**Who it is for**
- Home owners who want the lawn kept short without mowing it themselves.
- The product is a robotic lawn mower with its charging station. A brand sells it online, and it goes out by parcel.

**What it must do**
- Keep 800 m² of lawn cut, working no more than 12 hours a day.
- Run 1 hour on a charge at 25 W average from an 18 V battery, and be ready again within 1.5 hours.
- Climb a 30% slope.
- Let the owner set the cut from 25 mm or lower to 45 mm or higher.
- Notice obstacles. When it is lifted or its stop control is pressed, the blades rest within 2 s. IEC 60335-2-107 applies.

**Limits**
- Mower: at most 650 x 430 x 260 mm.
- Parked on its station: at most 750 x 550 mm of ground.
- Mower and station together: under 12 kg, in one carton.
- Mower sealed to IP45. The station stands outdoors all season.

**Delivery and returns**
- Survives a 0.8 m drop in its carton, whose padding limits the shock to 50 g.
- Arrives assembled. The owner only anchors the station and connects it.
- The owner changes blades with one hand tool.
- A workshop can open a returned mower, repair it and seal it again.

**Fits with**
- Our outdoor power unit: 28 V DC, 1.3 A.
- Boundary and guide wires with 6.3 mm push-on connectors.

**Cost and volume**
- A middle-priced product, 60,000 a year. Unit cost matters, but a return costs more than a better seal.

**Making**
- We have presses for sheet metal and plastics, a machine shop and a final assembly line. Regular suppliers cover castings, rubber, extrusions, springs, wire parts, fasteners, coatings, motors and electronics.

The designer's answer:

**What the lawn asks for**

I start with area. A run of 1 h and a recharge of a little over 1 h give about 5.6 runs in 12 hours. A mower that wanders needs to sweep the lawn about twice, so each run must cover some 300 m². A 219 mm cut at 0.39 m/s gives 0.219 x 0.39 x 3,600 = 307 m² an hour. That fixes the blade circle and the wheel speed.

I budget 8.3 kg for the mower and 2.3 kg for the station. On 30%, the weight pulls back with 8.3 x 9.81 x 0.287 = 23 N, and I allow 12 N for rolling in grass. On wheels of 105.5 mm radius, 35 N is 1.85 N m at each of two driven wheels.

**Keeping both drive wheels on the grass**

A steered axle needs room to turn. Two separately driven wheels turn the mower on the spot, so I take those and let the other end follow on casters. The driven wheels go in front, with the gearmotors on their axle and the battery 70 mm ahead of it, so that this weight presses on the tread.

Four wheels on a stiff frame lift one off uneven ground, and it may be a driven one. A single caster cures that, but nothing catches the tail when it leans. I hang two casters, 172 mm apart, on a beam that rocks 3° each way about its middle. Within that range it behaves like a single caster; beyond it, a stop pin takes the lean.

The beam can also drop 11.5 mm. When someone lifts the tail, it falls and carries a magnet away from a reed switch in the tub. One moving piece gives both grip and the lift signal.

Each drive wheel has a 42 mm brushless gearmotor, 100:1, rated 2.5 N m with 4.5 N m peak. The gearbox screws to a PA6-GF30 flange that holds a 6900 bearing and a lip seal. A 4 mm cross pin drives the wheel. At peak it presses on the PP-GF30 hub with 4,500 / 17 = 265 N a side over some 22 mm², about 12 MPa. The wheel carries an overmoulded TPE tyre with 32 lugs.

**Raising the blades while the motor stays dry**

A rigid bar blade is heavy to stop and hits stones hard. I use three 0.6 mm hardened blades that swing on a 184 mm disc. At 2,500 rpm the tips run at 29 m/s, and the motor's rated 0.08 N m is 21 W. The tips pass 7 mm inside the guard's rim.

For the height of cut I could raise the whole chassis, which moves every wheel mount, or slide the motor shaft through the floor, which needs a seal that both slides and spins. Instead the motor gets its own sealed acetal housing, and the whole unit slides in a well under the tub. For this unit, only a lead and a slow hand spindle then cross the tub's wall.

The unit runs on two 8 mm stainless rods, 80 mm apart. A pin on it rests on a helical cam, which a knob turns through 300° for 30 mm of travel, with seven detents 5 mm apart. The unit weighs about 8 N and the cam pushes some 43 mm ahead of the disc's axis. That couple puts 8 N on each end of the 43 mm sleeves. With friction of 0.2 this holds back 3 N, so 5 N of its weight is left to bring the unit down after the cam. Whether that beats packed grass and the lead's stiffness is to be tested.

The casters sweep a 62 mm radius about stems 190 mm from the disc's axis. Beside the guard's 120 mm radius that leaves 8 mm with the beam level, and about 6 mm at full rock.

**One dry box and a loose shell**

The mower's boards, battery and drive motors sit in a tub of PP-GF30 with 4 mm walls. A PA6-GF30 lid closes on a 4 mm foam cord, squeezed to 2.8 mm by 13 screws. O-rings seal the motor flanges, lip seals the shafts, and a membrane vent lets the box breathe.

Bump switches would sense only where I put them. I let the whole ASA shell float 5 mm on four rubber posts, and Hall sensors under the lid read two magnets in its deck. The nose can also rise 5.5 mm on spacers, so the same sensors notice a lift there. The shell is 3.5 mm thick because it takes the knocks, in the garden and in the carton.

**Parking tail first**

A contact in the nose would sit in the floating shell. The tail skirt is screwed to the tub, so the charging port goes there and the mower backs in. The port flares at 34° and takes the station's tongue about 25 mm off line to either side, and 4 mm up or down. Wheels and casters stand on the station's plate, which fixes port and tongue at the same height. Grip ribs on the plate lie 20.7 mm apart, one tyre lug.

The station charges at 1.2 A and up to 21 V, 25 W of the 36 W that the power unit gives. Its wire terminals are 6.3 mm spades under a hood.

**Making, wiring and putting it together**

At 60,000 a year I mould the frames, covers and wheels. Covers are ASA for sun, hatch and rear panel are PC, and frames are glass-filled. Rods, spindle and disc hub are turned, blades and contacts stamped, and caster rods bent from 8 mm stainless. Motors, battery, display, keypad, switches and seals are bought.

The main board lies behind the drive motors. On it, plugs that would do harm in each other's sockets have different numbers of poles. The blade motor's lead hangs in a loop for its 30 mm of travel. The lid's leads also have loops, so they can be plugged in with the lid held 100 mm above the tub.

Where a lead enters the tub or the blade motor's housing, a slit grommet would fit round it once finished, but water would find the slit first. The three grommets are whole and go onto the leads before the ends are crimped. Their flanges lie on the wet side, so a lead's plug goes in through the 24 x 9 mm hole and the grommet follows. The blade motor's lead carries two. The one in the well's roof is pressed in while the cutting unit hangs 75 mm low, just off its rods; the 120 mm of lead between the two would let it hang 100 mm. The tail's lead slips into a slot in the tub's shelf, as a grommet doesn't pass the 14 mm hole there.

Drive units go in from outside, the cutting unit from below, then skirt and casters, battery, boards and lid. Wheels and shell follow, and top cover and trim clip on last.

**Against the brief**

- Area: 307 m² an hour and about 1,700 m² in 12 hours, twice the lawn. Overlap and turning are to be tested.
- Run time: met by calculation, 36 Wh / 25 W = 1.4 h. The 25 W average, with both drive brakes held open, is to be tested.
- Recharge: 25 Wh is 1.4 Ah, or 1.2 h at 1.2 A. The slow end of the charge is to be tested.
- Slope: torque met, 1.85 against 2.5 N m. Grip on wet grass is to be tested, once the load left on the drive wheels with the nose uphill is worked out. Standing still on it: missed, until the drive motors have brakes.
- Cut: met, 20 to 50 mm.
- Obstacles, blade stop and IEC 60335-2-107: to be tested. I size the brake for about 1.5 s.
- Mower size: met, about 582 x 390 x 230 mm. Parked: met, about 669 x 488 mm.
- Mass: met on the budget, 10.6 of 12 kg. One carton: not shown. Parked, the two take about 669 x 488 x 238 mm, and the padding round them must still be drawn.
- IP45 and a season outdoors: to be tested.
- Drop: to be tested. At 50 g the 310 g battery pulls on its strap with 152 N, which gives 35 MPa. The cutting unit loads its cam with 8 x 50 = 400 N. Its pin, cam and rod seats must be worked out before release, or the packing must hold the unit.
- Arrives assembled: met. The owner only sets ground screws and plugs in supply and wires.
- Power unit and wires: met for power, 25 of 36 W, and for the wires, with 6.3 mm spades. The shape of the power unit's plug must be asked of you.
- Blades: met, one 3 mm hex key.
- Workshop repair: to be tested.
- Cost: not costed. About 30 plastic moulds are the large outlay.

The weak spots are my own trades. The battery lies under cover, shell and 13 lid screws. With the hatch open, a screwdriver presses back the trim's six hooks from above, and then the cover's eight. The shortest are 1.8 mm thick and bend 0.7 mm over 11 mm, at most 1.5 x 1.8 x 0.7 / 11² = 1.6% strain, and ASA yields near 3%. A trial repair must still show that none breaks. Shorted motor windings are the only parking brake, so the mower can creep on a slope. Each drive motor needs a brake that holds without current, with at least 23 x 0.1055 / 2 / 100 = 0.012 N m at the motor's shaft. Whether two fit in the 60 mm between the motors, beside the leads, must still be checked. So must their wiring, as the motors' sockets have no pole free. A caster that swivels at full rock passes the skirt's flare by an estimated 4 mm, which must be measured in the model before release.

The model that follows doesn't have these brakes yet. Please don't release it before they are in.

design.py (build123d, millimetres) builds the pieces and their assembly, and ends with product, the parts list, where each made piece names the folder of its shop programs. Its other words: bodies: what moves as one, the first standing still; joins: how the copies of a body hold; joints: a tree, each at 0 in the pose drawn; stops: copies that meet at the end of a range; couples: gears, screws, belts and cables; followers: pushed along until they touch; springs: their two ends; cables: drawn only; order: each copy with the way it comes from, and how far; show: about six seconds of the product at work; bends: pressed aside as the other moves; yearly: how many are made in a year; spec: the ratings, loads, sizes and flows of such a product; drives: what moves each axis; unit: two parts of one bought reducer or screw. Part 1 of 4:

FILE: design.py
"""Robotic lawn mower with two driven front wheels and two casters, docked in its charging station.

The mower's pieces have their origin on the ground under the middle of the drive axle; x runs toward the tail.
"""
import math
from functools import cache

from build123d import *


# ---------------------------------------------------------------- general
WALL, SKIN, SHELL_WALL = 3, 2.5, 3.5     # structural mouldings, covers, the shell that takes the knocks
DRAFT, LEAST_DRAFT, SHUT_OFF = 1, 0.6, 3   # the last where a mould's halves shut on each other
COVE, ROOT, SEAT = WALL / 2, WALL / 4, 0.4   # radii in the inside corners of walls, at the roots of ribs and bosses, and close to what sits there
PILOT, CLEAR, BOSS = 3.4, 4.6, 9         # for 4.2 thread-forming screws
PILOT_S, CLEAR_S, BOSS_S = 2.3, 3.2, 6.4  # for 2.9 thread-forming screws
HOOK_T, BARB = 1.8, 0.7
TIGHT, GLUE = 0.08, 0.1                  # on the diameter of a moulded seat: interference, room for glue
BUSH_SEAT = 10                           # H7, as the plain bushes ask
SIDES = (-1, 1)

# ---------------------------------------------------------------- running gear
WHEEL_R, TYRE_R, RIM_R, WHEEL_W = 105.5, 101, 97, 26
WHEEL_FACE = 175                         # from the middle to a wheel's outer face
SPOKES, SPOKE_TURN, LUGS = 6, 41, 32
INSERT_R, CAP_R, HUB_DEEP, CATCH_DEEP = 89.5, 24, 14, 9
SHAFT_D, RATIO, DRIVE_PIN, DRIVE_PIN_DEEP = 10, 100, (4, 24), 24
BEARING_SEAT, SEAL_SEAT = (21.98, 8), (18.95, 15)   # bore and depth in the motor flange
PAD_Y, FLANGE_T, FLANGE_PITCH, GEAR_PCD = 127, 4, (54, 42), 35
GEAR_D, GEAR_L, MOTOR_L = 42, 42, 55
CASTER_X, CASTER_Y, CASTER_R, CASTER_W, CASTER_HUB, TRAIL = 298, 86, 40, 36, 14, 22
ROD_D, ROD_BEND, ROD_SIDE, ROD_OVER, ROD_TOP = 8, 10, 26, 87, 141
BEAM_W, BEAM_LOW, BEAM_TOP, BEAM_PIVOT, BEAM_ROCK, BEAM_DROP = 16, 104.5, 136, 128, 3, 11.5
STOP_PIN_D, STOP_PIN_Z, BEAM_PIN_L = 6, 106, 35   # under the pivot, it ends the beam's rock and its drop
LIFT_MAGNET, LIFT_SWITCH, REED_D, REED_L = (253, -28, BEAM_TOP - 3), (235, -28, 124), 6, 25   # on the beam's arm, and inside the tub's tail wall
STEM_PIN_Z = BEAM_LOW - 4.1              # under the bush and a washer
SADDLE_X, SADDLE_Y, SADDLE_Z = 13, 12.5, BEAM_PIVOT - 4.1

# ---------------------------------------------------------------- cutting unit, all of it
DISC_X, CUT_HIGH, CUT_LOW = 128, 50, 20
DISC_R, PIVOT_R, DISC_Z, DISC_SCREW_R = 92, 82, 51, 14
BLADE_L, BLADE_W, BLADE_T, BLADE_EYE = 35, 18, 0.6, 7.5
GUARD_R, GUARD_Z, PEDESTAL_Z = 120, 71, 79
CUP_R, CUP_TOP, CUP_SCREW_R, CUTTER_PCD = 29.5, 137, 35, 34
CUTTER_L, CUTTER_SHAFT, CUTTER_SOCKET_X, INSERT_D, INSERT_TOP = 40, 10, -8, 5.6, 60.5
GUIDE_X, GUIDE_Y, GUIDE_TOP, GUIDE_D, GUIDE_L, GUIDE_KNURL = -28, 40, 153, 8, 90, 14   # the rods stand between the follower and the unit's weight
GUIDE_GUSSETS = [(0, 32), (45, 18), (135, 18), (180, 32), (270, 25)]   # round the boss of the right rod: direction and length
SLEEVE_LOW, SLEEVE_TOP, SLEEVE_BORE, SLEEVE_SLOT, FOLLOWER_Z = 94, 137.5, 8.2, 8.9, 115   # both sleeves guide; one is oval toward the other
CAM_X, CAM_R, CAM_FLOOR, KNOB_TURN, KNOB_R = 66, 21, 79, 300, 19
SPINDLE_D, SPINDLE_LOW, SPINDLE_TOP, SPINDLE_FLAT, CROSS_PIN = 8, 73, 207.6, (2.5, 200.9), 3
DETENT_R, DETENTS = 17, 7

# ---------------------------------------------------------------- chassis, all of it
TUB = [(-143, 44), (-50, 111), (48, 111), (243, 69)]   # outline at the rim, one side
TUB_WALL, TUB_LOW, FLANGE_Z, LID_Z, LID_TOP, CONSOLE_Z = 4, 76, 152, 157.8, 172, 200
FLOOR_Z, RIM_Z = TUB_LOW + TUB_WALL, FLANGE_Z + WALL
CORD_D, CORD_OUT = 4, 1.5
POCKET_X, POCKET_Y, POCKET_Z = (41, 200), 53, 140
CONSOLE_X, CONSOLE_Y = (-83, 100), 42
EARS = [(-154, 0)] + [(x, s * y) for x, y in [(-135, 63), (-42, 122), (42, 122), (125, 106), (208, 88), (254, 28)] for s in SIDES]
POSTS = [(x, s * y) for x, y in [(-107, 94), (270, 52)] for s in SIDES]
SKIRT_SCREWS = [(x, s * y) for x, y in [(165, 116), (238, 99)] for s in SIDES]
BATTERY_X, BATTERY, STRAP_Y = -70, (72, 98, 24), 57
STRAP_Z = FLOOR_Z + BATTERY[2] + 2       # squeezes the 3 mm pad by a third
MAIN_AT, MAIN_SIZE, MAIN_HOLES = (102, 0, 157), (140, 120), [(x, y) for x in (-48, 62) for y in (-50, 50)]
MAIN_PASSAGE = (CAM_X - MAIN_AT[0], 0, 12)   # the spindle passes through the main board
LOOP_XS, LOOP_Z, LOOP_SIZE, LOOP_HOLES = (-122, 216), 92, (22, 84), [(0, -24), (0, 24)]   # one board in the nose, one in the tail
PANEL_AT, PANEL_SIZE, PANEL_HOLES = (-12, 0, 185), (104, 66), [(x, y) for x in (-46, 6) for y in (-28, 28)]
BOARD_T = 1.6
KEYPAD_X, KEYPAD_SLOT_X, DISPLAY_X, DISPLAY_FEET, WINDOW_SIZE, WINDOW_R, WINDOW_T = -32, -56, 20, 3, (36, 62), 4, 1
GROMMET_HOLE, GROMMET_SEAT, MOTOR_GROMMET, TAIL_GROMMET_Z, CUP_GROMMET = (24, 9), 8.3, (188, 30), 134, (30.4, 127)
BREATHER_AT, SERVICE_AT, LEAD_HOLE, SWITCH_AT, SWITCH_TOP = (-15, 11), (-15, -11), (271, 0), (272, 22), 168

# ---------------------------------------------------------------- skin; outlines run from nose to tail along the left side
SHELL_FOOT = [(-211, 0), (-208, -53), (-196, -105), (-171, -151), (-131, -181), (-92, -190), (-52, -194), (0, -195), (52, -194), (88, -191), (121, -187), (175, -179), (241, -166), (316, -146), (389, -97), (418, 0)]
SHELL_CREASE = [(-198, 0, 160), (-195, -51, 160), (-183, -101, 160), (-160, -146, 160), (-125, -174, 160), (-91, -182, 175), (-52, -187, 201), (0, -188, 212), (52, -186, 200), (87, -183, 177), (119, -180, 165), (172, -172, 166), (237, -156, 168), (299, -126, 171), (345, -74, 174), (362, 0, 175)]
NOSE_STEP = [10, 10, 9, 6, 1] + [0] * 11   # how far the nose stands out below its shoulder
FOOT_Z, SHOULDER_Z = 35, 127
SHELL_HEM = [[(-280, 64), (-184, 64)], [(-184, 64), (-175, 62), (-166, 55), (-158, 52)], [(-158, 52), (-80, 45), (0, 41.5), (45, 46), (78, 58)], [(78, 58), (86, 70), (96, 80), (110, 85)], [(110, 85), (221, 115), (292, 133), (400, 163), (440, 175)]]
WINDOW_ARCH = [(-100, 108), (-93, 143), (-76, 169), (-48, 192), (0, 204), (54, 187), (78, 166), (95, 138)]
WINDOW_SILL = [(90, 128), (54, 115), (21, 104), (0, 101), (-49, 101), (-93, 102)]
BUMPER_EDGE = [(-230, 119), (-208, 122), (-184, 116), (-169, 108), (-157, 88), (-141, 51)]
COVER_EDGE = [(-184, 0, 168), (-181, -47, 168), (-170, -93, 168), (-150, -134, 168), (-120, -161, 169), (-89, -171, 186), (-51, -177, 213), (0, -179, 225), (51, -177, 213), (86, -173, 188), (118, -169, 175), (170, -160, 175), (231, -143, 177), (289, -112, 178), (328, -65, 180), (340, 0, 181)]
COVER_BASE = [168, 168, 168, 168, 169, 170, 172, 173, 174, 175, 175, 175, 177, 178, 180, 181]   # the edge's height without the wheel humps
TRIM_EDGE = [(-118, 0, 203), (-115, -22, 203), (-106, -43, 204), (-92, -60, 205), (-73, -72, 207), (-52, -78, 208), (-28, -80, 209), (3, -80, 209.5), (38, -80, 209.5), (72, -79, 209), (106, -78, 208), (148, -75, 206.5), (192, -70, 204), (228, -56, 202), (250, -30, 200), (258, 0, 199.5)]
HATCH_EDGE = [(-95, 0), (-93, -14), (-87, -27), (-77, -38), (-63, -46), (-46, -49.5), (-25, -50), (5, -50), (38, -50), (72, -50), (106, -50), (146, -50), (186, -48), (218, -38), (237, -20), (243, 0)]
DECK_EDGE = [(-128, 0), (-127, -32), (-125, -66), (-119, -98), (-100, -111), (-72, -113), (-40, -113), (0, -113), (45, -113), (80, -113), (112, -112), (160, -108), (215, -98), (266, -78), (297, -46), (307, 0)]
DECK_Z, POST_H, FLOAT = 179, 25, 5       # underside of the shell's deck, the posts' height, its travel on them
DECK_TOP, POST_TOP = DECK_Z + SHELL_WALL, RIM_Z + POST_H
SPACER_D, SPACER_L = 8, 8                # on the two front posts; the shell's nose can rise on them
SHELL_LIFT = POST_TOP + SPACER_L - DECK_TOP
HATCH_TOP, HATCH_CROWN = 221.3, 3.2
SEAM_X, SEAM_GAP, HINGE_X, HINGE_Z, HATCH_OPEN = 181.3, 2.3, 200, 206, 95
NECK_R, NECK_Y, ARM_Y, HINGE_SADDLES, HINGE_D, HINGE_L = (HINGE_X - SEAM_X, 24.6), (7, 30), (30.4, 33.4), [(3.5, 6.7), (33.7, 37.7)], 3, 80
BUTTON_LOW, BUTTON_ARM, BUTTON_PRESS, SPRING_X = 187, 193, 2.6, 277
HATCH_STOP_Z, SECOND_ARM_Y = 210.5, 25.5
PANEL_BOSSES = [(189.5, -35.5), (189.5, 0), (189.5, 35.5), (216, 0)]
HATCH_RESTS, SHELL_MAGNETS = [(130, -36), (130, 36)], [(-40, -88), (-40, 88)]
RIPPLE_X, RIPPLES = 110, [(22, 88), (35, 82), (50, 36)]   # on the hatch: radius, and half the angle of each pair of arcs
HATCH_MAGNET, CATCH, CATCH_GAP = (-59, -17, 205), (118, 0, 201), 1.2   # undersides of the hatch's two magnets
BUMPER_PINS = [(-75, 92), (75, 92)]
SKIRT_EDGE = [(50, 0, 41), (52, -110, 41), (72, -174, 42), (105, -185, 43), (136, -183, 44), (170, -179, 45.5), (203, -174, 47), (237, -169, 48.5), (270, -165, 50.5), (300, -161, 53), (329, -151, 56), (353, -133, 59), (366, -110, 61), (368, -85, 63), (363, -61, 68), (356, -41, 70), (358, -20, 70), (359, 0, 70)]
SKIRT_DOME = [0] * 7 + [0.3, 0.8, 1, 1, 0.7, 0.3, 0.2, 0.1, 0, 0, 0]   # how full the flare over the caster is
SKIRT_WAIST = [(56, 0), (58, -106), (77, -168), (107, -178), (136, -175), (169, -170), (201, -163), (233, -154), (263, -143), (289, -130), (310, -115), (327, -98), (338, -82), (346, -67), (351, -52), (355, -36), (357, -18), (358, 0)]
WAIST_Z, SKIRT_FRONT, SKIRT_TOE = 112, 114, (98, 57)
GILLS = [((146, 53), (168, 90)), ((199, 55), (223, 104)), ((256, 60), (279, 119))]
SKIRT_SHOULDER = [(158, 88), (200, 100), (240, 111), (280, 122), (306, 129)]
PORT_X, PORT_Y, PORT_Z, PORT_H, THROAT_Y, THROAT_X, PORT_FLARE = 298, 54, 157.5, 27, 30, 323, 34
PORT_SCREWS, CONTACT_SCREW_Y = [(326, -45), (326, 45)], 22
CHANNEL_X, CHANNEL_Y, CHANNEL_Z = (297, 322), 36, 143.5   # sunk in the skirt's deck for the port
CONTACT_T, CONTACT_R, TERMINAL_T, TERMINAL_L = 0.8, 1.6, 0.75, 15

# ---------------------------------------------------------------- station, heights above the floor
PLATE_TOP, PLATFORM_Z, PLATE_T = 8, 30, 4
PLATE_EDGE = [(-135, 0), (-135, -70), (-135, -140), (-134, -190), (-128, -219), (-110, -238), (-78, -244), (-10, -242), (90, -231), (200, -209), (310, -178), (385, -153), (430, -137), (448, -114), (453, -65), (455, 0)]
PLATE_CREST = [(-134, 0, 3.6), (-134, -70, 3.6), (-134, -140, 3.6), (-133, -190, 3.6), (-127, -218, 4), (-109, -236, 5), (-78, -241, 8), (-10, -236, 14), (89, -222, 21), (197, -198, 27), (306, -167, 30), (381, -142, 30), (423, -128, 30), (440, -109, 30), (446, -64, 30), (448, 0, 30)]
PLATE_BRINK = [(-112, 0, 6), (-112, -70, 6), (-112, -140, 6), (-111, -185, 6), (-107, -207, 6.5), (-96, -219, 7.5), (-72, -224, 10), (-10, -222, 15), (88, -209, 22), (178, -190, 27), (240, -172, 29), (285, -155, 30), (310, -137, 30), (320, -110, 30), (323, -58, 30), (324, 0, 30)]
PLATE_FLOOR = [(-95, 0), (-95, -70), (-95, -140), (-95, -180), (-93, -197), (-85, -206), (-66, -209), (-10, -208), (86, -197), (174, -177), (234, -159), (277, -143), (299, -128), (308, -106), (311, -57), (312, 0)]
ANCHORS, ANCHOR_D = [(x, s * y) for x, y in [(-65, 191), (404, 113)] for s in SIDES], 20
RIB_FIRST, RIB_ROWS, RIB_PITCH = -88, 9, 2 * math.pi * WHEEL_R / LUGS
RAMP_RIDGES = [(-129, 235, 40), (-116, 222, 36), (-103, 208, 30)]   # x across the ramp, y at the sides, and the radius between
COIL_X, COIL_Y, COIL_Z = (-65, 362), 120, 2.2   # the homing coil lies in notches of the plate's ribs
TOWER_X, TOWER_SEAM, TOWER_BACK, HOOD_X = 372, 399, 412, 450
TOWER_LOW, TOWER_TOP, TOWER_Y, HOOD_TOP = 27, 194, (73, 57), 128
RECESS_Z, RECESS_Y, RECESS_DEEP, LAMP_Z, LAMP_SEAT = (122, 182), 35, 7, 98, TOWER_X + 10
TONGUE_Z, TONGUE_TIP, TONGUE_Y, TONGUE_H, TONGUE_ROOT, TONGUE_SCREW_Y = PORT_Z + PLATE_TOP, 304, 26, 14, 391, 40.5
TONGUE_SLOT = (16, TONGUE_TIP + 16)   # from the middle, and the x of its end
TOWER_SCREWS = [(s * y, z) for y, z in [(57, 46), (41, 146)] for s in SIDES]
TOWER_FEET, FOOT_Y = {-1: 379, 1: 405}, 39   # screws from under the plate into the front and the back half
STATION_AT, STATION_SIZE, STATION_HOLES = (385, 0, 73), (116, 42), [(-53, 0), (53, 0)]
TERMINALS, POWER_AT = [(-44, 96), (-26, 96), (-8, 96)], (42, 66)
CAP_X, CAP_Y, CAP_TOP, CAP_SCREW_Y = (303, 425), 48, 221, 28


# ================================================================ shapes that many pieces share
def tan(degrees):
    return math.tan(math.radians(degrees))


def polar(r, degrees):
    return r * math.cos(math.radians(degrees)), r * math.sin(math.radians(degrees))


def pin(d, z0, z1, at=(0, 0)):
    return Solid.make_cylinder(d / 2, abs(z1 - z0), Plane((*at, min(z0, z1))))


def cone(d, z0, z1, at=(0, 0), draft=DRAFT):
    """A round boss, d across at z0, that narrows toward z1."""
    way = Plane((*at, z0), z_dir=(0, 0, 1 if z1 > z0 else -1))
    return Solid.make_cone(d / 2, d / 2 - abs(z1 - z0) * tan(draft), abs(z1 - z0), way)


def pilot(mouth, end, at):
    """A deep cored hole for a 4.2 screw."""
    return cone(PILOT + 0.1, mouth, end, at, LEAST_DRAFT)


def brick(xs, ys, zs):
    return Solid.make_box(*(abs(b - a) for a, b in (xs, ys, zs)), Plane(tuple(min(v) for v in (xs, ys, zs))))


def outline(points, r=0):
    """A flat face with these corners, rounded by r."""
    face = Face(Wire.make_polygon([(x, y, 0) for x, y in points]))
    face = face if face.normal_at().Z > 0 else Face(Wire.make_polygon([(x, y, 0) for x, y in points[::-1]]))
    return face.fillet_2d(r, face.vertices()) if r else face


def oblong(xs, ys, r=0):
    return outline([(xs[0], ys[0]), (xs[1], ys[0]), (xs[1], ys[1]), (xs[0], ys[1])], r)


def grown(face, by):
    return Face(face.outer_wire().offset_2d(by)) if by else face


def prism(face, z0, z1, draft=0):
    """The face at z0, drawn to z1; with draft it narrows on the way."""
    face = face if face.normal_at().Z > 0 else -face
    rise = Vector(0, 0, abs(z1 - z0))
    solid = Solid.extrude_taper(face, rise, draft) if draft else Solid.extrude(face, rise)
    return (solid if (z1 > z0) == (solid.center().Z > 0) else solid.mirror(Plane.XY)).translate((0, 0, z0))


def rib(a, b, t, z0, z1, draft=0.6):
    """A drafted wall, t thick at z0, from a to b in plan."""
    a, b = Vector(a), Vector(b)
    side = (b - a).normalized().cross(Vector(0, 0, t / 2))
    return prism(outline([(p.X, p.Y) for p in (a + side, b + side, b - side, a - side)]), z0, z1, draft)


def rounded(solid, end, r):
    """The solid with the rim of its lower (0) or upper (-1) end rounded."""
    return solid.fillet(r, solid.faces().sort_by(Axis.Z)[end].edges())


def corners_at(sketch, *points):
    return [sketch.vertices().sort_by_distance((*point, 0))[0] for point in points]


def turned(points):
    """A solid of revolution about z from (radius, height) corners."""
    return Solid.revolve(Face(Wire.make_polygon([(r, 0, z) for r, z in points])), 360, Axis.Z)


def side_face(runs):
    """A face in the side view (x, z) from runs of points: straight with two, smooth with more."""
    runs = [[Vector(x, 0, z) for x, z in run] for run in runs]
    edges = [Edge.make_line(*run) if len(run) == 2 else Edge.make_spline(run) for run in runs]
    edges += [Edge.make_line(a[-1], b[0]) for a, b in zip(runs, runs[1:] + runs[:1]) if (a[-1] - b[0]).length > 1e-6]
    return Face(Wire(edges))


def across(face, y0, y1):
    return Solid.extrude(face.translate((0, y0, 0)), (0, y1 - y0, 0))


def both(shape):
    return [shape, shape.mirror(Plane.XZ)]


def notch(d, z, to, at=0):
    """A slot for a pin d across, seen along the pin: round at the height z, open toward the height to."""
    way, flare = math.copysign(1, to - z), abs(to - z) * tan(1.5)
    left, right = Vector(at - d / 2, z), Vector(at + d / 2, z)
    return Face(Wire([Edge.make_three_point_arc(left, (at, z - way * d / 2), right), *Wire.make_polygon([right, (right.X + flare, to), (left.X - flare, to), left], close=False).edges()]))


def pimples(spots):
    """Small low domes on a skin, at (point, normal) pairs."""
    return [Plane(spot - normal * 0.85, x_dir=-normal, z_dir=normal.cross(Vector(0, 1, 0))) * Solid.make_sphere(1.4) for spot, normal in spots]


def hook(length, width, t=HOOK_T):
    """A snap hook that hangs from z = length. Its barb points to +x and catches at z = 0; its stem widens toward the root, as does the steel that forms the barb."""
    lean, flare = length * tan(LEAST_DRAFT), length * tan(SHUT_OFF + LEAST_DRAFT)
    level = lambda x0, x1, w, z: Wire.make_polygon([(x0, -w / 2, z), (x1, -w / 2, z), (x1, w / 2, z), (x0, w / 2, z)])
    stem = Solid.make_loft([level(-t, 0, width, 0), level(-t - lean, -lean, width + 2 * flare, length)], True)
    barb = Solid.make_loft([level(-t + 0.1, -0.6, width - 0.2, -3.6), level(-t, BARB, width, -0.6), level(-t, BARB, width, 0)], True)
    return stem.fuse(barb)


def hook_slot(width, z0, z1):
    """The slot for a hook, with room behind it to bend."""
    return brick((-HOOK_T - BARB - 0.5, 0.1), (-width / 2 - 0.5, width / 2 + 0.5), (z0, z1))


# Sculpted skins are lofted through rings: closed outlines round the product, given by their left half.
def half_line(points):
    ends = [Vector(0, points[1].Y, 0), Vector(0, -points[-2].Y, 0)]
    return Edge.make_spline(points, ends, parameters=list(range(len(points))), scale=False)


def ring(points, z=None):
    """The ring through these points, with one more between each two."""
    line = half_line([Vector(p[0], p[1], p[2] if z is None else z) for p in points]).geom_adaptor()
    return [Vector(line.Value(k / 2)) for k in range(2 * len(points) - 1)]


def ring_wire(points):
    left = half_line(points)
    return Wire([left, left.mirror(Plane.XZ)])


def tangents(points):
    flip = lambda p: Vector(p.X, -p.Y, p.Z)
    closed = [flip(points[1]), *points, flip(points[-2])]
    return [((c - b).normalized() + (b - a).normalized()).normalized() for a, b, c in zip(closed, closed[1:], closed[2:])]


def shifted(points, out=0.0, up=0.0, z=None):
    """The ring moved outward in plan, and up or to the height z."""
    ways = [Vector(t.Y, -t.X, 0).normalized() for t in tangents(points)]
    return [p + w * out + Vector(0, 0, up if z is None else z - p.Z) for p, w in zip(points, ways)]


def between(a, b, share):
    return [p + (q - p) * share for p, q in zip(a, b)]


def blend(a, b, c, d, steps=5):
    """Rings on a smooth curve from a to d that leaves toward b and arrives from c."""
    shares = [k / steps for k in range(steps + 1)]
    return [[p * (1 - t) ** 3 + q * 3 * t * (1 - t) ** 2 + r * 3 * t * t * (1 - t) + s * t ** 3 for p, q, r, s in zip(a, b, c, d)] for t in shares]


def inside(bands, wall):
    """The same bands one wall further in. They run upward and inward; the first ring keeps its height."""
    rings = [bands[0][0]] + [r for band in bands for r in band[1:]]
    moved = []
    for k, here in enumerate(rings):
        spans = [(rings[j], rings[j + 1]) for j in (k - 1, k) if 0 <= j < len(rings) - 1]
        row = []
        for i, (p, t) in enumerate(zip(here, tangents(here))):
            normals = [t.cross(b[i] - a[i]).normalized() for a, b in spans]
            first, last = normals[0], normals[-1]
            row.append(p - (first + last) * (wall / (1 + first.dot(last))))
        moved.append(row)
    moved[0] = [Vector(q.X, q.Y, p.Z) for p, q in zip(rings[0], moved[0])]
    starts = [sum(len(b) - 1 for b in bands[:k]) for k in range(len(bands))]
    return [moved[s:s + len(band)] for s, band in zip(starts, bands)]


def skin(bands, caps=()):
    """The solid inside these bands of rings and flat caps."""
    faces = [f for band in bands for f in Shell.make_loft([ring_wire(r) for r in band], len(band) == 2).faces()]
    return Solid(Shell(faces + [Face(ring_wire(r)) for r in caps])).fix()


def chain(*rings):
    return [[a, b] for a, b in zip(rings, rings[1:])]


def eased(bands, k, leg):
    """The same bands, with the corner between band k and the next rounded over so long a leg."""
    first, second, corner = bands[k], bands[k + 1], bands[k][-1]
    a, b = ([p + (q - p) * min(0.4, leg / (q - p).length) for p, q in zip(corner, far)] for far in (first[-2], second[1]))
    cove = blend(a, between(a, corner, 0.6), between(b, corner, 0.6), b, 3)
    return [*bands[:k], first[:-1] + cove[:1], cove, cove[-1:] + second[1:], *bands[k + 2:]]


def ridge(spots, width, heights):
    """A low rounded ridge through these spots of a face that looks up."""
    sections = []
    for k, (spot, high) in enumerate(zip(spots, heights)):
        side = (spots[min(k + 1, len(spots) - 1)] - spots[max(k - 1, 0)]).cross(Vector(0, 0, 1)).normalized() * width / 2
        a, b = spot + side - Vector(0, 0, 0.9), spot - side - Vector(0, 0, 0.9)
        sections.append(Wire([Edge.make_three_point_arc(a, spot + Vector(0, 0, high), b), Edge.make_line(b, a)]))
    return Solid.make_loft(sections)


def hit(shape, start, way):
    """Where a ray first meets a shape, and the normal there."""
    return min(shape.find_intersection_points(Axis(start, way)), key=lambda found: (found[0] - Vector(start)).length)


# ================================================================ shell and covers
@cache
def shell_bands(wall=0.0):
    """The shell's face from its foot to its flat deck, or the face that lies so far inside it."""
    foot, crease, edge = ring(SHELL_FOOT, FOOT_Z), ring(SHELL_CREASE), ring(COVER_EDGE)
    proud = ring([(x - step, y * (1 + step / 500), z) for (x, y, z), step in zip(SHELL_CREASE, NOSE_STEP)])
    shoulder = [p + (q - p) * ((SHOULDER_Z - FOOT_Z) / (q.Z - FOOT_Z)) for p, q in zip(foot, proud)]
    under = [c + (s - p) * 0.62 + Vector(-0.1 * (c.X - p.X), 0, 0) for c, s, p in zip(crease, shoulder, proud)]
    bands = [[foot, shoulder], blend(shoulder, between(shoulder, proud, 0.42), under, crease, 6),
             *chain(crease, shifted(edge, 1.2, -0.15), shifted(edge, -9, -0.15), ring(DECK_EDGE, DECK_TOP))]
    if wall:
        bands = inside(bands, wall)
        bands[-1][-1] = shifted(ring(DECK_EDGE, DECK_TOP - wall), -0.4)
    return bands


def hem_cutter(up=0.0):
    """All that lies below the shell's lower edge, with the notch for the charging port."""
    below = across(side_face([[(x, z + up) for x, z in run] for run in SHELL_HEM] + [[(440, -20), (-280, -20)]]), -260, 260)
    top = PORT_Z + PORT_H / 2 + 1.5 + up
    notch = outline([(-PORT_Y - 35, 130), (PORT_Y + 35, 130), (PORT_Y + 5, top), (-PORT_Y - 5, top)], 9)
    return below.fuse(Plane.YZ * prism(notch, 325, 420))


def window_cutter(reach=-202, more=0.0):
    """The left wheel window, with its bevelled reveal."""
    front, rear = [WINDOW_SILL[-1], (-98, 103.5), WINDOW_ARCH[0]], [WINDOW_ARCH[-1], (94.5, 132), WINDOW_SILL[0]]
    at = lambda y, k: side_face([[(x * (1 + (k + more) / 97), 148 + (z - 148) * (1 + (k + more) / 52)) for x, z in run] for run in (WINDOW_ARCH, rear, WINDOW_SILL, front)]).translate((0, y, 0))
    reveal = Solid.make_loft([at(-174, -8).outer_wire(), at(-198, 4).outer_wire()], True)
    return reveal.fuse(Solid.make_loft([at(-198, 4).outer_wire(), at(reach, 4 + (-198 - reach) * tan(2)).outer_wire()], True))


def console_plan(gap=0.0):
    """The console in plan: round in front like the hatch."""
    (x0, x1), y = CONSOLE_X, CONSOLE_Y
    face = oblong((x0 - gap, x1 + gap), (-y - gap, y + gap))
    face = face.fillet_2d(y - 4 + gap, face.vertices().sort_by(Axis.X)[:2])
    return face.fillet_2d(12 + gap, face.vertices().sort_by(Axis.X)[-2:])


def hook_places(points, stations, out):
    """Hooks on a ring, both sides, that catch under the deck with their barbs toward the middle; each with the ring's height."""
    moved, ways = shifted(points, out), tangents(points)
    return [(Location((moved[k].X, -s * moved[k].Y, DECK_Z - 0.05), (0, 0, -s * (math.degrees(math.atan2(ways[k].Y, ways[k].X)) + 90))), moved[k].Z) for k in stations for s in SIDES]


def cover_hooks():
    return hook_places(ring(TRIM_EDGE), (9, 15, 20, 24), -9.9)


def trim_hooks():
    return hook_places(ring(HATCH_EDGE, 0), (13, 17, 22), 0.8)


def nose_rings(out):
    """The foot and the top of the shell's lower wall, moved outward."""
    low, high = (shifted(r, out) for r in shell_bands()[0])
    low = [p + (p - q) * 0.02 * (out + 4) for p, q in zip(low, high)] if out else low
    return low, [q + (q - p) * 0.004 * (4 - out) for p, q in zip(low, high)]


@cache
def nose_wall(out):
    """That wall as a solid."""
    low, high = nose_rings(out)
    return skin([[low, high]], [low, high])


def bumper_holes(reach=-215):
    return [Plane.YZ * pin(4.2, reach, -190, at) for at in BUMPER_PINS]


@cache
def make_body_shell():
    outer, inner = shell_bands(), eased(eased(shell_bands(SHELL_WALL), 2, COVE), 1, COVE)
    with BuildPart() as shell:
        add(skin(outer + inner + [[outer[0][0], inner[0][0]]], [outer[-1][-1], inner[-1][-1]]))
        add(hem_cutter(), mode=Mode.SUBTRACT)
        add(both(window_cutter()), mode=Mode.SUBTRACT)
        # the deck: openings for wheels, console and the button's stem, room for the hatch's necks, slots for hooks, screw holes, the posts' seats
        add(both(prism(oblong((-96, 96), (-166, -106), 10), 160, 240)), mode=Mode.SUBTRACT)
        add(prism(console_plan(FLOAT), 170, 190), mode=Mode.SUBTRACT)
        add([place * hook_slot(8, -2, 5) for place, _ in cover_hooks() + trim_hooks()], mode=Mode.SUBTRACT)
        add(both(brick((HINGE_X - 10, HINGE_X + 10), (NECK_Y[0] - 2, NECK_Y[1] + 1.2), (DECK_Z - 1.5, DECK_Z + 1))))
        add(bumper_holes() + both(Plane.XZ * pin(2 * NECK_R[1] + 1.2, NECK_Y[0], NECK_Y[1] + 0.5, (HINGE_X, HINGE_Z)) & brick((170, 230), (-40, 40), (DECK_Z, DECK_TOP + 1))), mode=Mode.SUBTRACT)
        add([pin(CLEAR, 178, 185, at) for at in POSTS[2:] + PANEL_BOSSES] + [pin(12, 178, 185, SWITCH_AT)] + [pin(15.4, 178, POST_TOP, at) for at in POSTS[2:]], mode=Mode.SUBTRACT)
        add([hole for at in POSTS[:2] for hole in (pin(SPACER_D + 0.3, 178, 185, at), pin(17, 178, POST_TOP, at))], mode=Mode.SUBTRACT)
        # saddles and end stops for the hinge pin, rests for the hatch, the spring's seat and the magnets' pockets
        add([saddle for ys in HINGE_SADDLES for saddle in both(prism(oblong((HINGE_X - 5, HINGE_X + 7), ys), DECK_TOP - 0.5, HINGE_Z + 1.4, 0.6))])
        add(both(rib((HINGE_X, HINGE_SADDLES[1][0] + 1), (HINGE_X, HINGE_L / 2 + 2.4), 2.6, DECK_TOP - 0.5, HINGE_Z + 1)))
        add(Plane.XZ * prism(notch(HINGE_D + 0.2, HINGE_Z + 0.08, HINGE_Z + 3, HINGE_X), -HINGE_L / 2 - 0.2, HINGE_L / 2 + 0.2), mode=Mode.SUBTRACT)
        for x, y in HATCH_RESTS:
            top = hatch_height(x + 4, abs(y) + 1) - SKIN - 0.02
            add([rib((x - 4.3, y), (x + 4.3, y), 2.4, DECK_TOP - 0.5, top), rib((x, y - 4), (x, y + 4), 2.4, DECK_TOP - 0.5, top - 4)])
        add([cone(14, DECK_TOP - 0.5, DECK_TOP + 3, at) for at in SHELL_MAGNETS + [(SPRING_X, 0)]])
        add([pin(10 + GLUE, DECK_TOP, DECK_TOP + 4, at) for at in SHELL_MAGNETS] + [pin(10.6, DECK_TOP, DECK_TOP + 4, (SPRING_X, 0))], mode=Mode.SUBTRACT)
        top = CATCH[2] - CATCH_GAP
        add(cone(14.6, DECK_TOP - 0.5, top, CATCH[:2]))
        add([pin(10 + GLUE, top - 3, top + 1, CATCH[:2]), cone(8.8, top, DECK_TOP, CATCH[:2])], mode=Mode.SUBTRACT)
    return shell.part


def bumper_profile(less=0.0):
    hem = [[(x, z + less) for x, z in run[::-1]] for run in (SHELL_HEM[1], SHELL_HEM[0])]
    return side_face([BUMPER_EDGE, *hem])


@cache
def make_bumper():
    front = nose_wall(SKIN + 0.1)
    with BuildPart() as bumper:
        add(front)
        add(nose_wall(0.1), mode=Mode.SUBTRACT)
        add(across(bumper_profile(), -220, 220), mode=Mode.INTERSECT)
        # staggered rows of pimples
        spots = [hit(front, (-300, 15 * (k + row % 2 / 2), 71 + 8 * row), (1, 0, 0)) for row in range(6) for k in range(-8, 9 - row % 2)]
        add(pimples(spots))
        # locating pins
        add([(Plane.YZ * pin(4, -215, hit(front, (-300, *at), (1, 0, 0))[0].X + 9, at)) & nose_wall(1.2) for at in BUMPER_PINS])
    return bumper.part


@cache
def cover_rings():
    """The cover's top from its rim to the trim: a dome, with a hump over each wheel."""
    rim, trim = shifted(ring(COVER_EDGE), -3, 4.2), ring(TRIM_EDGE)
    base = ring([(x, y, z + 4.2) for (x, y, _), z in zip(COVER_EDGE, COVER_BASE)])
    rings = []
    for u in [1 - k / 7 for k in range(8)]:
        fall, rise = 0.45 * u + 0.55 * u * u, u * u * (2.15 - 1.15 * u)
        rings.append([Vector(t.X + (r.X - t.X) * u, t.Y + (r.Y - t.Y) * u, t.Z + (b.Z - t.Z) * fall + (r.Z - b.Z) * rise) for r, t, b in zip(rim, trim, base)])
    return rings


def cover_inner(wall):
    rings = inside([cover_rings()], wall)[0]
    return [shifted(cover_rings()[0], -1.5, -wall)] + rings[1:-1] + [shifted(ring(TRIM_EDGE), 0, -wall)]


def button_plan(gap=0.0, front=0.0):
    """The stop button in plan: a bar bent round the trim's end."""
    a, b, c, d = (251 - front, 42 + gap), (292 + gap, 40 + gap), 261 - front, 299 + gap
    edges = [Edge.make_three_point_arc((a[0], -a[1]), (c, 0), a), Edge.make_line(a, b), Edge.make_three_point_arc(b, (d, 0), (b[0], -b[1])), Edge.make_line((b[0], -b[1]), (a[0], -a[1]))]
    return Face(Wire(edges))


@cache
def make_top_cover():
    edge, top, under, trim = ring(COVER_EDGE), cover_rings(), cover_inner(WALL), ring(TRIM_EDGE)
    land = shifted(edge, 0, 1.2)
    nosing = blend(land, shifted(edge, -0.2, 2.6), shifted(edge, -1.3, 3.7), top[0], 3)
    with BuildPart() as cover:
        add(skin([[edge, land], nosing, top, *chain(trim, shifted(trim, -9), shifted(trim, -9.1, -SKIN), under[-1]), under, *chain(under[0], shifted(edge, -3.4), edge)]))
        add(prism(button_plan(1.3, 25), 184, 210), mode=Mode.SUBTRACT)
        add([place * hook(z - DECK_Z - 0.5, 8, HOOK_T) for place, z in cover_hooks()])
    return cover.part


def hatch_height(x, y):
    """The crowned face that hatch and rear panel share."""
    return HATCH_TOP - ((x - 10) / 65) ** 2 * (1 if x > 10 else 0.7) - HATCH_CROWN * (y / 50) ** 2


@cache
def trim_rings():
    brink = [Vector(p.X, p.Y, hatch_height(p.X, p.Y)) for p in ring(HATCH_EDGE, 0)]
    return shifted(ring(TRIM_EDGE), 0, 0.1), brink


@cache
def make_trim():
    foot, brink = trim_rings()
    land, crest = shifted(foot, 0, 1), shifted(brink, 1.2, -0.2)
    slope = blend(land, shifted(between(land, crest, 0.3), 0, 0.5), shifted(between(land, crest, 0.8), 0, 1.6), crest, 4)
    low = BUTTON_ARM + 1
    with BuildPart() as trim:
        under = chain(crest, shifted(brink, 0.7, z=low), shifted(brink, 2.9, z=low), shifted(brink, 3.4, -2.9), shifted(foot, -4.5), foot)
        add(skin([[foot, land], slope, *eased(under, 2, COVE)]))
        add([place * hook(low + 1 - DECK_Z, 8) for place, _ in trim_hooks()])
    return trim.part


def crowned(down, thick):
    """A slab under the hatch's crowned face."""
    def section(x):
        edge, middle = hatch_height(x, 70) - down, hatch_height(x, 0) - down
        arc = lambda dz: Edge.make_bezier((x, -70, edge + dz), (x, 0, 2 * middle - edge + dz), (x, 70, edge + dz))
        return Wire([arc(0), Edge.make_line((x, 70, edge), (x, 70, edge - thick)), arc(-thick), Edge.make_line((x, -70, edge - thick), (x, -70, edge))])
    return Solid.make_loft([section(x) for x in range(-130, 291, 35)])


def hatch_plate(x0, x1):
    plan = Face(ring_wire(ring(HATCH_EDGE, 0))) & oblong((x0, x1), (-60, 60))
    return crowned(0, SKIN) & prism(plan.faces()[0], 195, 230)


def neck_face():
    """The hatch's swan neck in the side view: it swings clear of the rear panel, and meets it when the hatch is open."""
    (r0, r1), hub, arm = NECK_R, 2.8, 174.1 + HATCH_OPEN
    at = lambda r, a, side=0: Vector(HINGE_X + polar(r, a)[0] + polar(side, a + 90)[0], 0, HINGE_Z + polar(r, a)[1] + polar(side, a + 90)[1])
    knee, heel = at(math.sqrt(r0 ** 2 - hub ** 2), arm, -hub), at(math.sqrt(r1 ** 2 - hub ** 2), arm, hub)
    up = Vector(0, 0, 6.8)
    face = Face(Wire([Edge.make_three_point_arc(at(r0, 180), at(r0, 215), knee), Edge.make_line(knee, at(0, arm, -hub)),
                      Edge.make_three_point_arc(at(0, arm, -hub), at(-hub, arm), at(0, arm, hub)), Edge.make_line(at(0, arm, hub), heel),
                      Edge.make_three_point_arc(heel, at(r1, 215), at(r1, 180)), Edge.make_line(at(r1, 180), at(r1 + 0.5, 180) + up),
                      Edge.make_line(at(r1 + 0.5, 180) + up, at(r0 + 0.1, 180) + up), Edge.make_line(at(r0 + 0.1, 180) + up, at(r0, 180))]))
    for corner, r in ((heel, 5.4), (knee, 0.8)):
        face = face.fillet_2d(r, [face.vertices().sort_by_distance(corner)[0]])
    return face


def neck_width(flare=0.0):
    """The right neck seen from behind. Its inner side leans, as the mould shuts along it; flare leans the outer side above the pin."""
    inner = lambda z: (NECK_Y[0] + (HINGE_Z - z) * tan(SHUT_OFF), z)
    outer = [(NECK_Y[1], DECK_Z), (NECK_Y[1], HINGE_Z + 2), (NECK_Y[1] + (HATCH_TOP - HINGE_Z - 2) * tan(flare), HATCH_TOP)]
    return Plane.YZ * prism(outline([inner(HATCH_TOP), inner(DECK_Z), *outer]), HINGE_X - 30, HINGE_X + 30)


@cache
def make_hatch():
    with BuildPart() as hatch:
        add(hatch_plate(-100, SEAM_X))
        add(pin(30, 210, 225, (HATCH_EDGE[0][0] + 2, 0)), mode=Mode.SUBTRACT)  # finger notch
        for r, half in RIPPLES:
            for middle in (0, 180):
                arc = [(RIPPLE_X + x, y) for x, y in (polar(r, middle + half * k / 5) for k in range(-5, 6))]
                add(ridge([Vector(x, y, hatch_height(x, y)) for x, y in arc], 10, [-0.3] + [0.3] + [0.4] * 7 + [0.3] + [-0.3]))
        # ribs, swan necks, and the magnets' bosses
        under, root = crowned(1.2, 40), HINGE_X - NECK_R[1] + 2
        depth = under & Plane.XZ * prism(outline([(-30, 222), (-30, 204.5), (125, 204.5), (170, 199), (185, 199), (185, 222)]), -50, 50)
        add([web & depth for y, x0, x1 in ((9.4, 105, root), (18.5, 105, root), (28.6, -20, root), (44, -20, root - 4)) for web in both(rib((x0, y), (x1, y), 2.1, 221, 198))])
        fillet(hatch.edges(Select.NEW), SKIN / 4)
        add(both(across(neck_face(), 0, NECK_Y[1] + 1) & neck_width()))
        add(Plane.XZ * pin(HINGE_D + 0.25, -40, 40, (HINGE_X, HINGE_Z)), mode=Mode.SUBTRACT)
        for x, y, z in (HATCH_MAGNET, CATCH):
            add(cone(14.4, 222, z, (x, y)) & under)
            fillet(hatch.edges(Select.NEW), SKIN / 4)
            add([pin(10 + GLUE, z - 1, z + 3, (x, y)), rounded(cone(9, z, 222, (x, y)) & crowned(SKIN + 0.2, 40), -1, SKIN / 2)], mode=Mode.SUBTRACT)
    return hatch.part


@cache
def make_rear_panel():
    with BuildPart() as panel:
        add(hatch_plate(SEAM_X + SEAM_GAP, 250))
        # the hatch's stop, screw bosses with their gussets, keepers over the hinge pin and stops for the button's arms
        add(brick((SEAM_X + SEAM_GAP, HINGE_X - 7), (-NECK_Y[1] - 4, NECK_Y[1] + 4), (HATCH_STOP_Z, HATCH_TOP)) & crowned(1.2, 40))
        add([cone(BOSS + 0.6, hatch_height(*at) - 1.5, DECK_TOP, at) for at in PANEL_BOSSES])
        add([gusset for y in (NECK_Y[0] - 1.7, NECK_Y[1] + 1.7) for gusset in both(rib((SEAM_X + SEAM_GAP + 0.2, y), (HINGE_X - 5.7, y), 2.4, HATCH_STOP_Z + 0.8, HATCH_STOP_Z - 9))])
        add([pilot(DECK_TOP, hatch_height(*at) - 3, at) for at in PANEL_BOSSES], mode=Mode.SUBTRACT)
        add([keeper for y0, y1 in HINGE_SADDLES for keeper in both(rib((HINGE_X - 4, (y0 + y1) / 2), (HINGE_X + 4, (y0 + y1) / 2), 2.4, hatch_height(HINGE_X, y1) - 1.2, HINGE_Z + 1.6))])
        add(both(rib((220, SECOND_ARM_Y - 2.5), (220, ARM_Y[1] + 1.5), 2, hatch_height(220, ARM_Y[1]) - 1, BUTTON_ARM)))
    return panel.part


def button_dome(wall=0.0):
    plan = grown(button_plan(), -wall) if wall else button_plan()
    dome = Solid.make_sphere(260 - wall).rotate(Axis.X, 90).rotate(Axis.Y, 90).translate((240, 0, -52.5))
    return prism(plan, BUTTON_LOW - 0.5 * bool(wall), 210, 3) & dome

def button_slope(wall=0.0):
    """All that lies above the button's slope toward the trim."""
    return turned([(0, 200 - 1.1 * wall), (86, 200 - 1.1 * wall), (116, 213 - 1.1 * wall), (0, 213)]).rotate(Axis.Z, 180).translate((168, 0, 0))


def button_body(wall):
    """The room inside the button's cap."""
    return button_dome(wall) - button_slope(wall)


@cache
def make_stop_button():
    with BuildPart() as button:
        add(button_dome())
        fillet(button.faces().filter_by(GeomType.SPHERE).edges(), 3)
        add(button_slope(), mode=Mode.SUBTRACT)
        room = button_body(SKIN + 0.2)
        add(room.fillet(SKIN / 2, room.edges() - room.faces().sort_by(Axis.Z)[0].edges()), mode=Mode.SUBTRACT)
        # arms to the hinge pin, the stem that presses the switch, and the spring's pip
        y = sum(ARM_Y) / 2
        add(both(rib((HINGE_X - 3, y), (257.6, y), 3, BUTTON_LOW, BUTTON_ARM)) + both(rib((HINGE_X - 3.4, y), (HINGE_X + 3.4, y), 3, BUTTON_LOW, HINGE_Z + 4) & crowned(SKIN + 0.3, 40)))
        add(both(rib((HINGE_X + 8, SECOND_ARM_Y), (259.5, SECOND_ARM_Y), 3, BUTTON_LOW, BUTTON_ARM)) + both(brick((HINGE_X + 8.5, 257), (SECOND_ARM_Y, y), (BUTTON_LOW, BUTTON_LOW + 2.4))))
        add(Plane.XZ * pin(HINGE_D + 0.25, -40, 40, (HINGE_X, HINGE_Z)), mode=Mode.SUBTRACT)
        add([rib(Vector(SWITCH_AT) - way, Vector(SWITCH_AT) + way, 2.6, 204, SWITCH_TOP) - (brick((250, 300), (0, 40), (195, 210)) - button_body(1)) for way in (Vector(4.5, 0), Vector(0, 4.5))])
        add([cone(11, 205, DECK_TOP + SPRING_FITTED, (SPRING_X, 0)) & button_body(1), cone(7.6, 197.5, 193.5, (SPRING_X, 0))])
        add(cone(4, 193, 199, (SPRING_X, 0)), mode=Mode.SUBTRACT)
    return button.part


# ================================================================ rear skirt
@cache
def skirt_bands(wall=0.0):
    edge, waist = ring(SKIRT_EDGE), ring(SKIRT_WAIST, WAIST_Z)
    full = [(SKIRT_DOME[k // 2] + SKIRT_DOME[(k + 1) // 2]) / 2 for k in range(len(edge))]
    lip = [p + (q - p) * (0.07 - 0.03 * f) + Vector(0, 0, 2.5 + 2 * f) for p, q, f in zip(edge, waist, full)]
    top = shifted(waist, -3, z=FLANGE_Z)
    toward = lambda p, q, inward, upward: Vector(p.X + (q.X - p.X) * inward, p.Y + (q.Y - p.Y) * inward, p.Z + (q.Z - p.Z) * upward)
    knee = [toward(p, q, 0.5 - 0.25 * f, 0.46 + 0.1 * f) for p, q, f in zip(lip, waist, full)]
    neck = [toward(p, q, 0.96 - 0.06 * f, 0.62 + 0.05 * f) for p, q, f in zip(lip, waist, full)]
    bands = [[edge, lip], blend(lip, knee, neck, waist), [waist, top]]
    if wall:
        bands = inside(bands, wall)
        bands[-1][-1] = shifted(bands[-1][-1], z=FLANGE_Z - wall)
    return bands


def tub_plan(out=0.0):
    return grown(outline(TUB + [(x, -y) for x, y in TUB[::-1]], 14), out)


def skirt_front(back=0.0):
    """All that lies ahead of the skirt's front edge, which follows the wheel down to its toe."""
    x, z = SKIRT_TOE
    return across(side_face([[(SKIRT_FRONT, 170), (SKIRT_FRONT - 3, 100)], [(SKIRT_FRONT - 3, 100), (107, 79), (x, z)], [(x, z - 2 + back), (112, 52 + back), (125, 46 + back), (142, 42 + back)],
                             [(142, -20), (20, -20)], [(20, -20), (20, 170)]]), -260, 260)


def port_notch():
    """The room for the port's flare in the skirt's deck and rear wall."""
    side = [(THROAT_X + 2, THROAT_Y + 4.6), (THROAT_X + 2 + (PORT_Y - THROAT_Y - 3.4) / tan(PORT_FLARE), PORT_Y + 1.2), (400, PORT_Y + 1.2)]
    return prism(outline(side + [(x, -y) for x, y in side[::-1]]), PORT_Z - PORT_H / 2 - 0.3, 160, -SHUT_OFF)


def port_channel():
    """The room for the port's throat."""
    return prism(oblong((CHANNEL_X[0], 345), (-CHANNEL_Y, CHANNEL_Y)), CHANNEL_Z, FLANGE_Z + 1, -SHUT_OFF)


def port_plan(gap=0.0, half=PORT_Y):
    """The charging port seen from behind."""
    return oblong((-half - gap, half + gap), (PORT_Z - PORT_H / 2 - gap, PORT_Z + PORT_H / 2 + gap), 9 + gap)


@cache
def make_rear_skirt():
    outer, inner = skirt_bands(), skirt_bands(WALL)
    blank = skin(outer + inner + [[outer[0][0], inner[0][0]]], [outer[-1][-1], inner[-1][-1]])
    with BuildPart() as skirt:
        add(blank)
        fillet(skirt.faces().filter_by(GeomType.PLANE).sort_by(Axis.Z)[-2].edges(), COVE)   # under the deck
        # three slanted gills a side
        for (x0, z0), (x1, z1) in GILLS:
            sections = []
            for share, high in [(0, 0.2), (0.35, 1.1), (0.7, 1.7), (0.92, 1.7), (1, 0.2)]:
                x, z = x0 + (x1 - x0) * (0.55 * share + 0.45 * share ** 3), z0 + (z1 - z0) * share
                spot = lambda dx, out: hit(blank, (x + dx, -300, z), (0, 1, 0))[0] + Vector(0, -out, 0)
                sections.append(Wire.make_polygon([spot(-3, -0.9), spot(0.5, high), spot(19, -0.9)]))
            add(both(Solid.make_loft(sections)))
        # the shoulder that runs along their upper ends
        spot = lambda x, z, out: hit(blank, (x, -300, z), (0, 1, 0))[0] + Vector(0, -out, 0)
        sections = [Wire.make_polygon([spot(x, z + 4, -0.9), spot(x, z, high), spot(x, z - 10, high - 0.4), spot(x, z - 20, -0.9), spot(x, z - 10, -2)]) for (x, z), high in zip(SKIRT_SHOULDER, (-0.3, 0.7, 0.8, 0.7, -0.3))]
        add(both(Solid.make_loft(sections)))
        spots = [hit(blank, (400, 16 * (k + row % 2 / 2), 77 + 7 * row), (-1, 0, 0)) for row in range(3) for k in range(-2, 3 - row % 2)]
        add(pimples(spots))
        add(skirt_front(), mode=Mode.SUBTRACT)
        # the deck: room for the tub, the posts' screws, the stop switch, the tail lead and the port
        add([prism(tub_plan(18), 140, 160), brick((250, SWITCH_AT[0] + 7.5), (-8, SWITCH_AT[1] + 8), (140, 160))] + [brick((240, x + 6), (y - 6, y + 6), (140, 160)) for x, y in POSTS[2:]], mode=Mode.SUBTRACT)
        add(prism(oblong((CHANNEL_X[0] - WALL, CHANNEL_X[1]), (-CHANNEL_Y - WALL, CHANNEL_Y + WALL)), FLANGE_Z - 1, CHANNEL_Z - WALL, 1))
        add([port_channel(), port_notch()], mode=Mode.SUBTRACT)
        # bosses for the tub and the port, and the saddles of the caster beam
        saddles = [(CASTER_X + s * SADDLE_X, t * SADDLE_Y) for s in SIDES for t in SIDES]
        add([cone(BOSS + 0.4, FLANGE_Z - 1, FLANGE_Z - 16, at) for at in SKIRT_SCREWS + PORT_SCREWS] + [pin(8, FLANGE_Z - 1, FLANGE_Z + 0.18, at) for at in PORT_SCREWS])
        roof = lambda x: CHANNEL_Z if x > CASTER_X else FLANGE_Z
        add([cone(BOSS + 0.4, roof(at[0]) - 1, SADDLE_Z, at, 0.6) for at in saddles])
        add([rib((CASTER_X + s * (BEAM_W / 2 + 1.9), -SADDLE_Y), (CASTER_X + s * (BEAM_W / 2 + 1.9), SADDLE_Y), 3.6, roof(CASTER_X + s) - 1, SADDLE_Z) for s in SIDES])
        add(Plane.YZ * prism(notch(8.2, BEAM_PIVOT - 0.08, BEAM_PIVOT - 5), CASTER_X - 20, CASTER_X + 20), mode=Mode.SUBTRACT)
        add([pin(PILOT, 130, 160, at) for at in SKIRT_SCREWS + PORT_SCREWS] + [pin(PILOT, 120, roof(at[0]) - 2.5, at) for at in saddles], mode=Mode.SUBTRACT)
    return skirt.part


def funnel(gap, back, mouth):
    """The charging port's throat and flare, grown by gap."""
    flat = lambda more, half, x: port_plan(gap + more, half).outer_wire().translate((0, 0, x))
    throat = THROAT_Y + SKIN + 0.1
    knee = THROAT_X - 0.3 * gap
    return Solid.make_loft([flat(-0.85, throat + 0.1, back), flat(-0.35, throat + 0.1, knee), flat(0.12, throat + (mouth - knee) * tan(PORT_FLARE) - 0.4, mouth)], True)


def tail_round(less=0.0):
    """The round of the tail, which the port's mouth follows."""
    return Plane.XZ * pin(340 - 2 * less, -220, -100, (0, 364 - 170))


@cache
def make_charging_port():
    """Built along its own z, which is the mower's x; y is the height."""
    with BuildPart() as port:
        add(funnel(0, PORT_X, 366))
        add(rounded(funnel(-SKIN, PORT_X + SKIN, 367), 0, SKIN / 2), mode=Mode.SUBTRACT)
        add(tail_round(), mode=Mode.INTERSECT)
        # lugs that lie on the skirt, slots and bosses for the contacts
        for s, (x, y) in zip(SIDES, PORT_SCREWS):
            add(prism(oblong(sorted((s * (THROAT_Y + 1), s * (PORT_Y - 2))), (FLANGE_Z, FLANGE_Z + 3)), 354, x - 6, 0.5) - funnel(-1.2, PORT_X, 367))
            add(Plane.XZ * prism(notch(CLEAR, x, PORT_X, y), -160, -150), mode=Mode.SUBTRACT)
            add(cone(BOSS_S + 0.2, PORT_X + 0.5, PORT_X - 8, (s * CONTACT_SCREW_Y, PORT_Z)))
            add(pin(PILOT_S, PORT_X - 9, PORT_X + 1.3, (s * CONTACT_SCREW_Y, PORT_Z)), mode=Mode.SUBTRACT)
            add(brick((s * (THROAT_Y - 2), s * (THROAT_Y - 0.67)), (PORT_Z - PORT_STRIP[3] / 2 - 0.2, PORT_Z + PORT_STRIP[3] / 2 + 0.2), (PORT_X - 1, PORT_X + 4)), mode=Mode.SUBTRACT)
    return port.part


def strip(legs, angles, hole, width):
    """A bent contact strip: flat legs along +x from the origin, and bends that fold up if positive."""
    edges, at, heading = [], Vector(0, CONTACT_T / 2), 0
    for length, angle in zip(legs, [*angles, 0]):
        end = at + Vector(*polar(length, heading))
        edges.append(Edge.make_line(at, end))
        if angle:
            side = math.copysign(90, angle)
            centre = end + Vector(*polar(CONTACT_R + CONTACT_T / 2, heading + side))
            middle, at = (centre + Vector(*polar(CONTACT_R + CONTACT_T / 2, heading - side + angle * share)) for share in (0.5, 1))
            edges.append(Edge.make_three_point_arc(end, middle, at))
            heading += angle
    section = Face.make_rect(width, CONTACT_T, Plane((0, CONTACT_T / 2, 0), x_dir=(0, 0, 1), z_dir=(1, 0, 0)))
    return Solid.sweep(section, Wire(edges)).rotate(Axis.X, 90) - pin(CLEAR_S, -1, 2, (hole, 0))


PORT_STRIP, TONGUE_STRIP = ((9.3, 31.5), (89.3,), 4.5, 8), ((15.5, 74, 13.5), (90.7, -45), 4.5, 6)


def make_port_contact():
    with BuildPart() as contact:
        add(strip(*PORT_STRIP))
    return contact.part


def make_tongue_contact():
    with BuildPart() as contact:
        add(strip(*TONGUE_STRIP))
    return contact.part


# ================================================================ sealed chassis
def on_side(s, shape):
    """A shape built along z, turned so that z points out of the mower's side s, about the drive axle."""
    return Location((0, 0, WHEEL_R), (-90 * s, 0, 0)) * shape


FLANGE_SCREWS = [(a * FLANGE_PITCH[0] / 2, b * FLANGE_PITCH[1] / 2) for a in SIDES for b in SIDES]
TAIL_WALL = TUB[-1][0]
TAIL_GROMMET_X = TAIL_WALL - TUB_WALL - 0.6 + GROMMET_SEAT


def ear_tabs(z0, z1):
    inner = lambda x, y: min((e.closest_points(Vertex(x, y, 0))[0] for e in tub_plan(1).edges()), key=lambda p: (p - Vector(x, y)).length)
    return [prism(stadium(at, inner(*at), 12 if at in EARS else 22), z0, z1) for at in EARS + POSTS[:2] + SKIRT_SCREWS]


def stadium(a, b, width):
    """A lug, round about a and square at b."""
    a, b = Vector(*a), Vector(*b)
    way = (a - b).normalized() * width / 2
    side = way.cross(Vector(0, 0, 1))
    return Face(Wire([Edge.make_three_point_arc(a + side, a + way, a - side), *Wire.make_polygon([a - side, b - side, b + side, a + side], close=False).edges()]))


def grommet_plan(out=0.0):
    """The hole for a grommet, which passes a plug of eight poles."""
    x, y = (size / 2 + out for size in GROMMET_HOLE)
    return oblong((-x, x), (-y, y), y - 0.5)


def grommet_hole(seat, more=0.0):
    """Along z, from the face at z = seat. The grommet's flange lies on that face; in the well's roof, its lip does."""
    return prism(grommet_plan(0.06 + more), seat + 1, seat - GROMMET_SEAT - 1.5, LEAST_DRAFT)


ROOF_GROMMET, TAIL_GROMMET = Pos(*MOTOR_GROMMET) * Rot(0, 0, 90), Plane.YZ.location * Pos(0, TAIL_GROMMET_Z)


def tub_room(wall):
    return rounded(prism(tub_plan(-wall), FLANGE_Z + 8 * bool(wall), TUB_LOW + wall, 1.2), 0, COVE + TUB_WALL - wall)


def pocket_room(wall):
    """The well under the tub in which the cutting unit moves."""
    plan = oblong((POCKET_X[0] - wall, POCKET_X[1] + wall), (-POCKET_Y - wall, POCKET_Y + wall), 16 + wall)
    return rounded(prism(plan, TUB_LOW - 1 + wall * 0.8, POCKET_Z + wall, 1), -1, COVE + wall)


def guide_gusset(length):
    """Stands on the well's roof, and falls from a guide rod's boss along +x."""
    root, top = POCKET_Z + 1, GUIDE_TOP + 1
    slope = side_face([[(0, root), (length, root)], [(length, POCKET_Z + WALL + 1), (6, top)], [(6, top), (0, top)]])
    return rib((0, 0), (length, 0), 2.4, root, top) & across(slope, -2, 2)
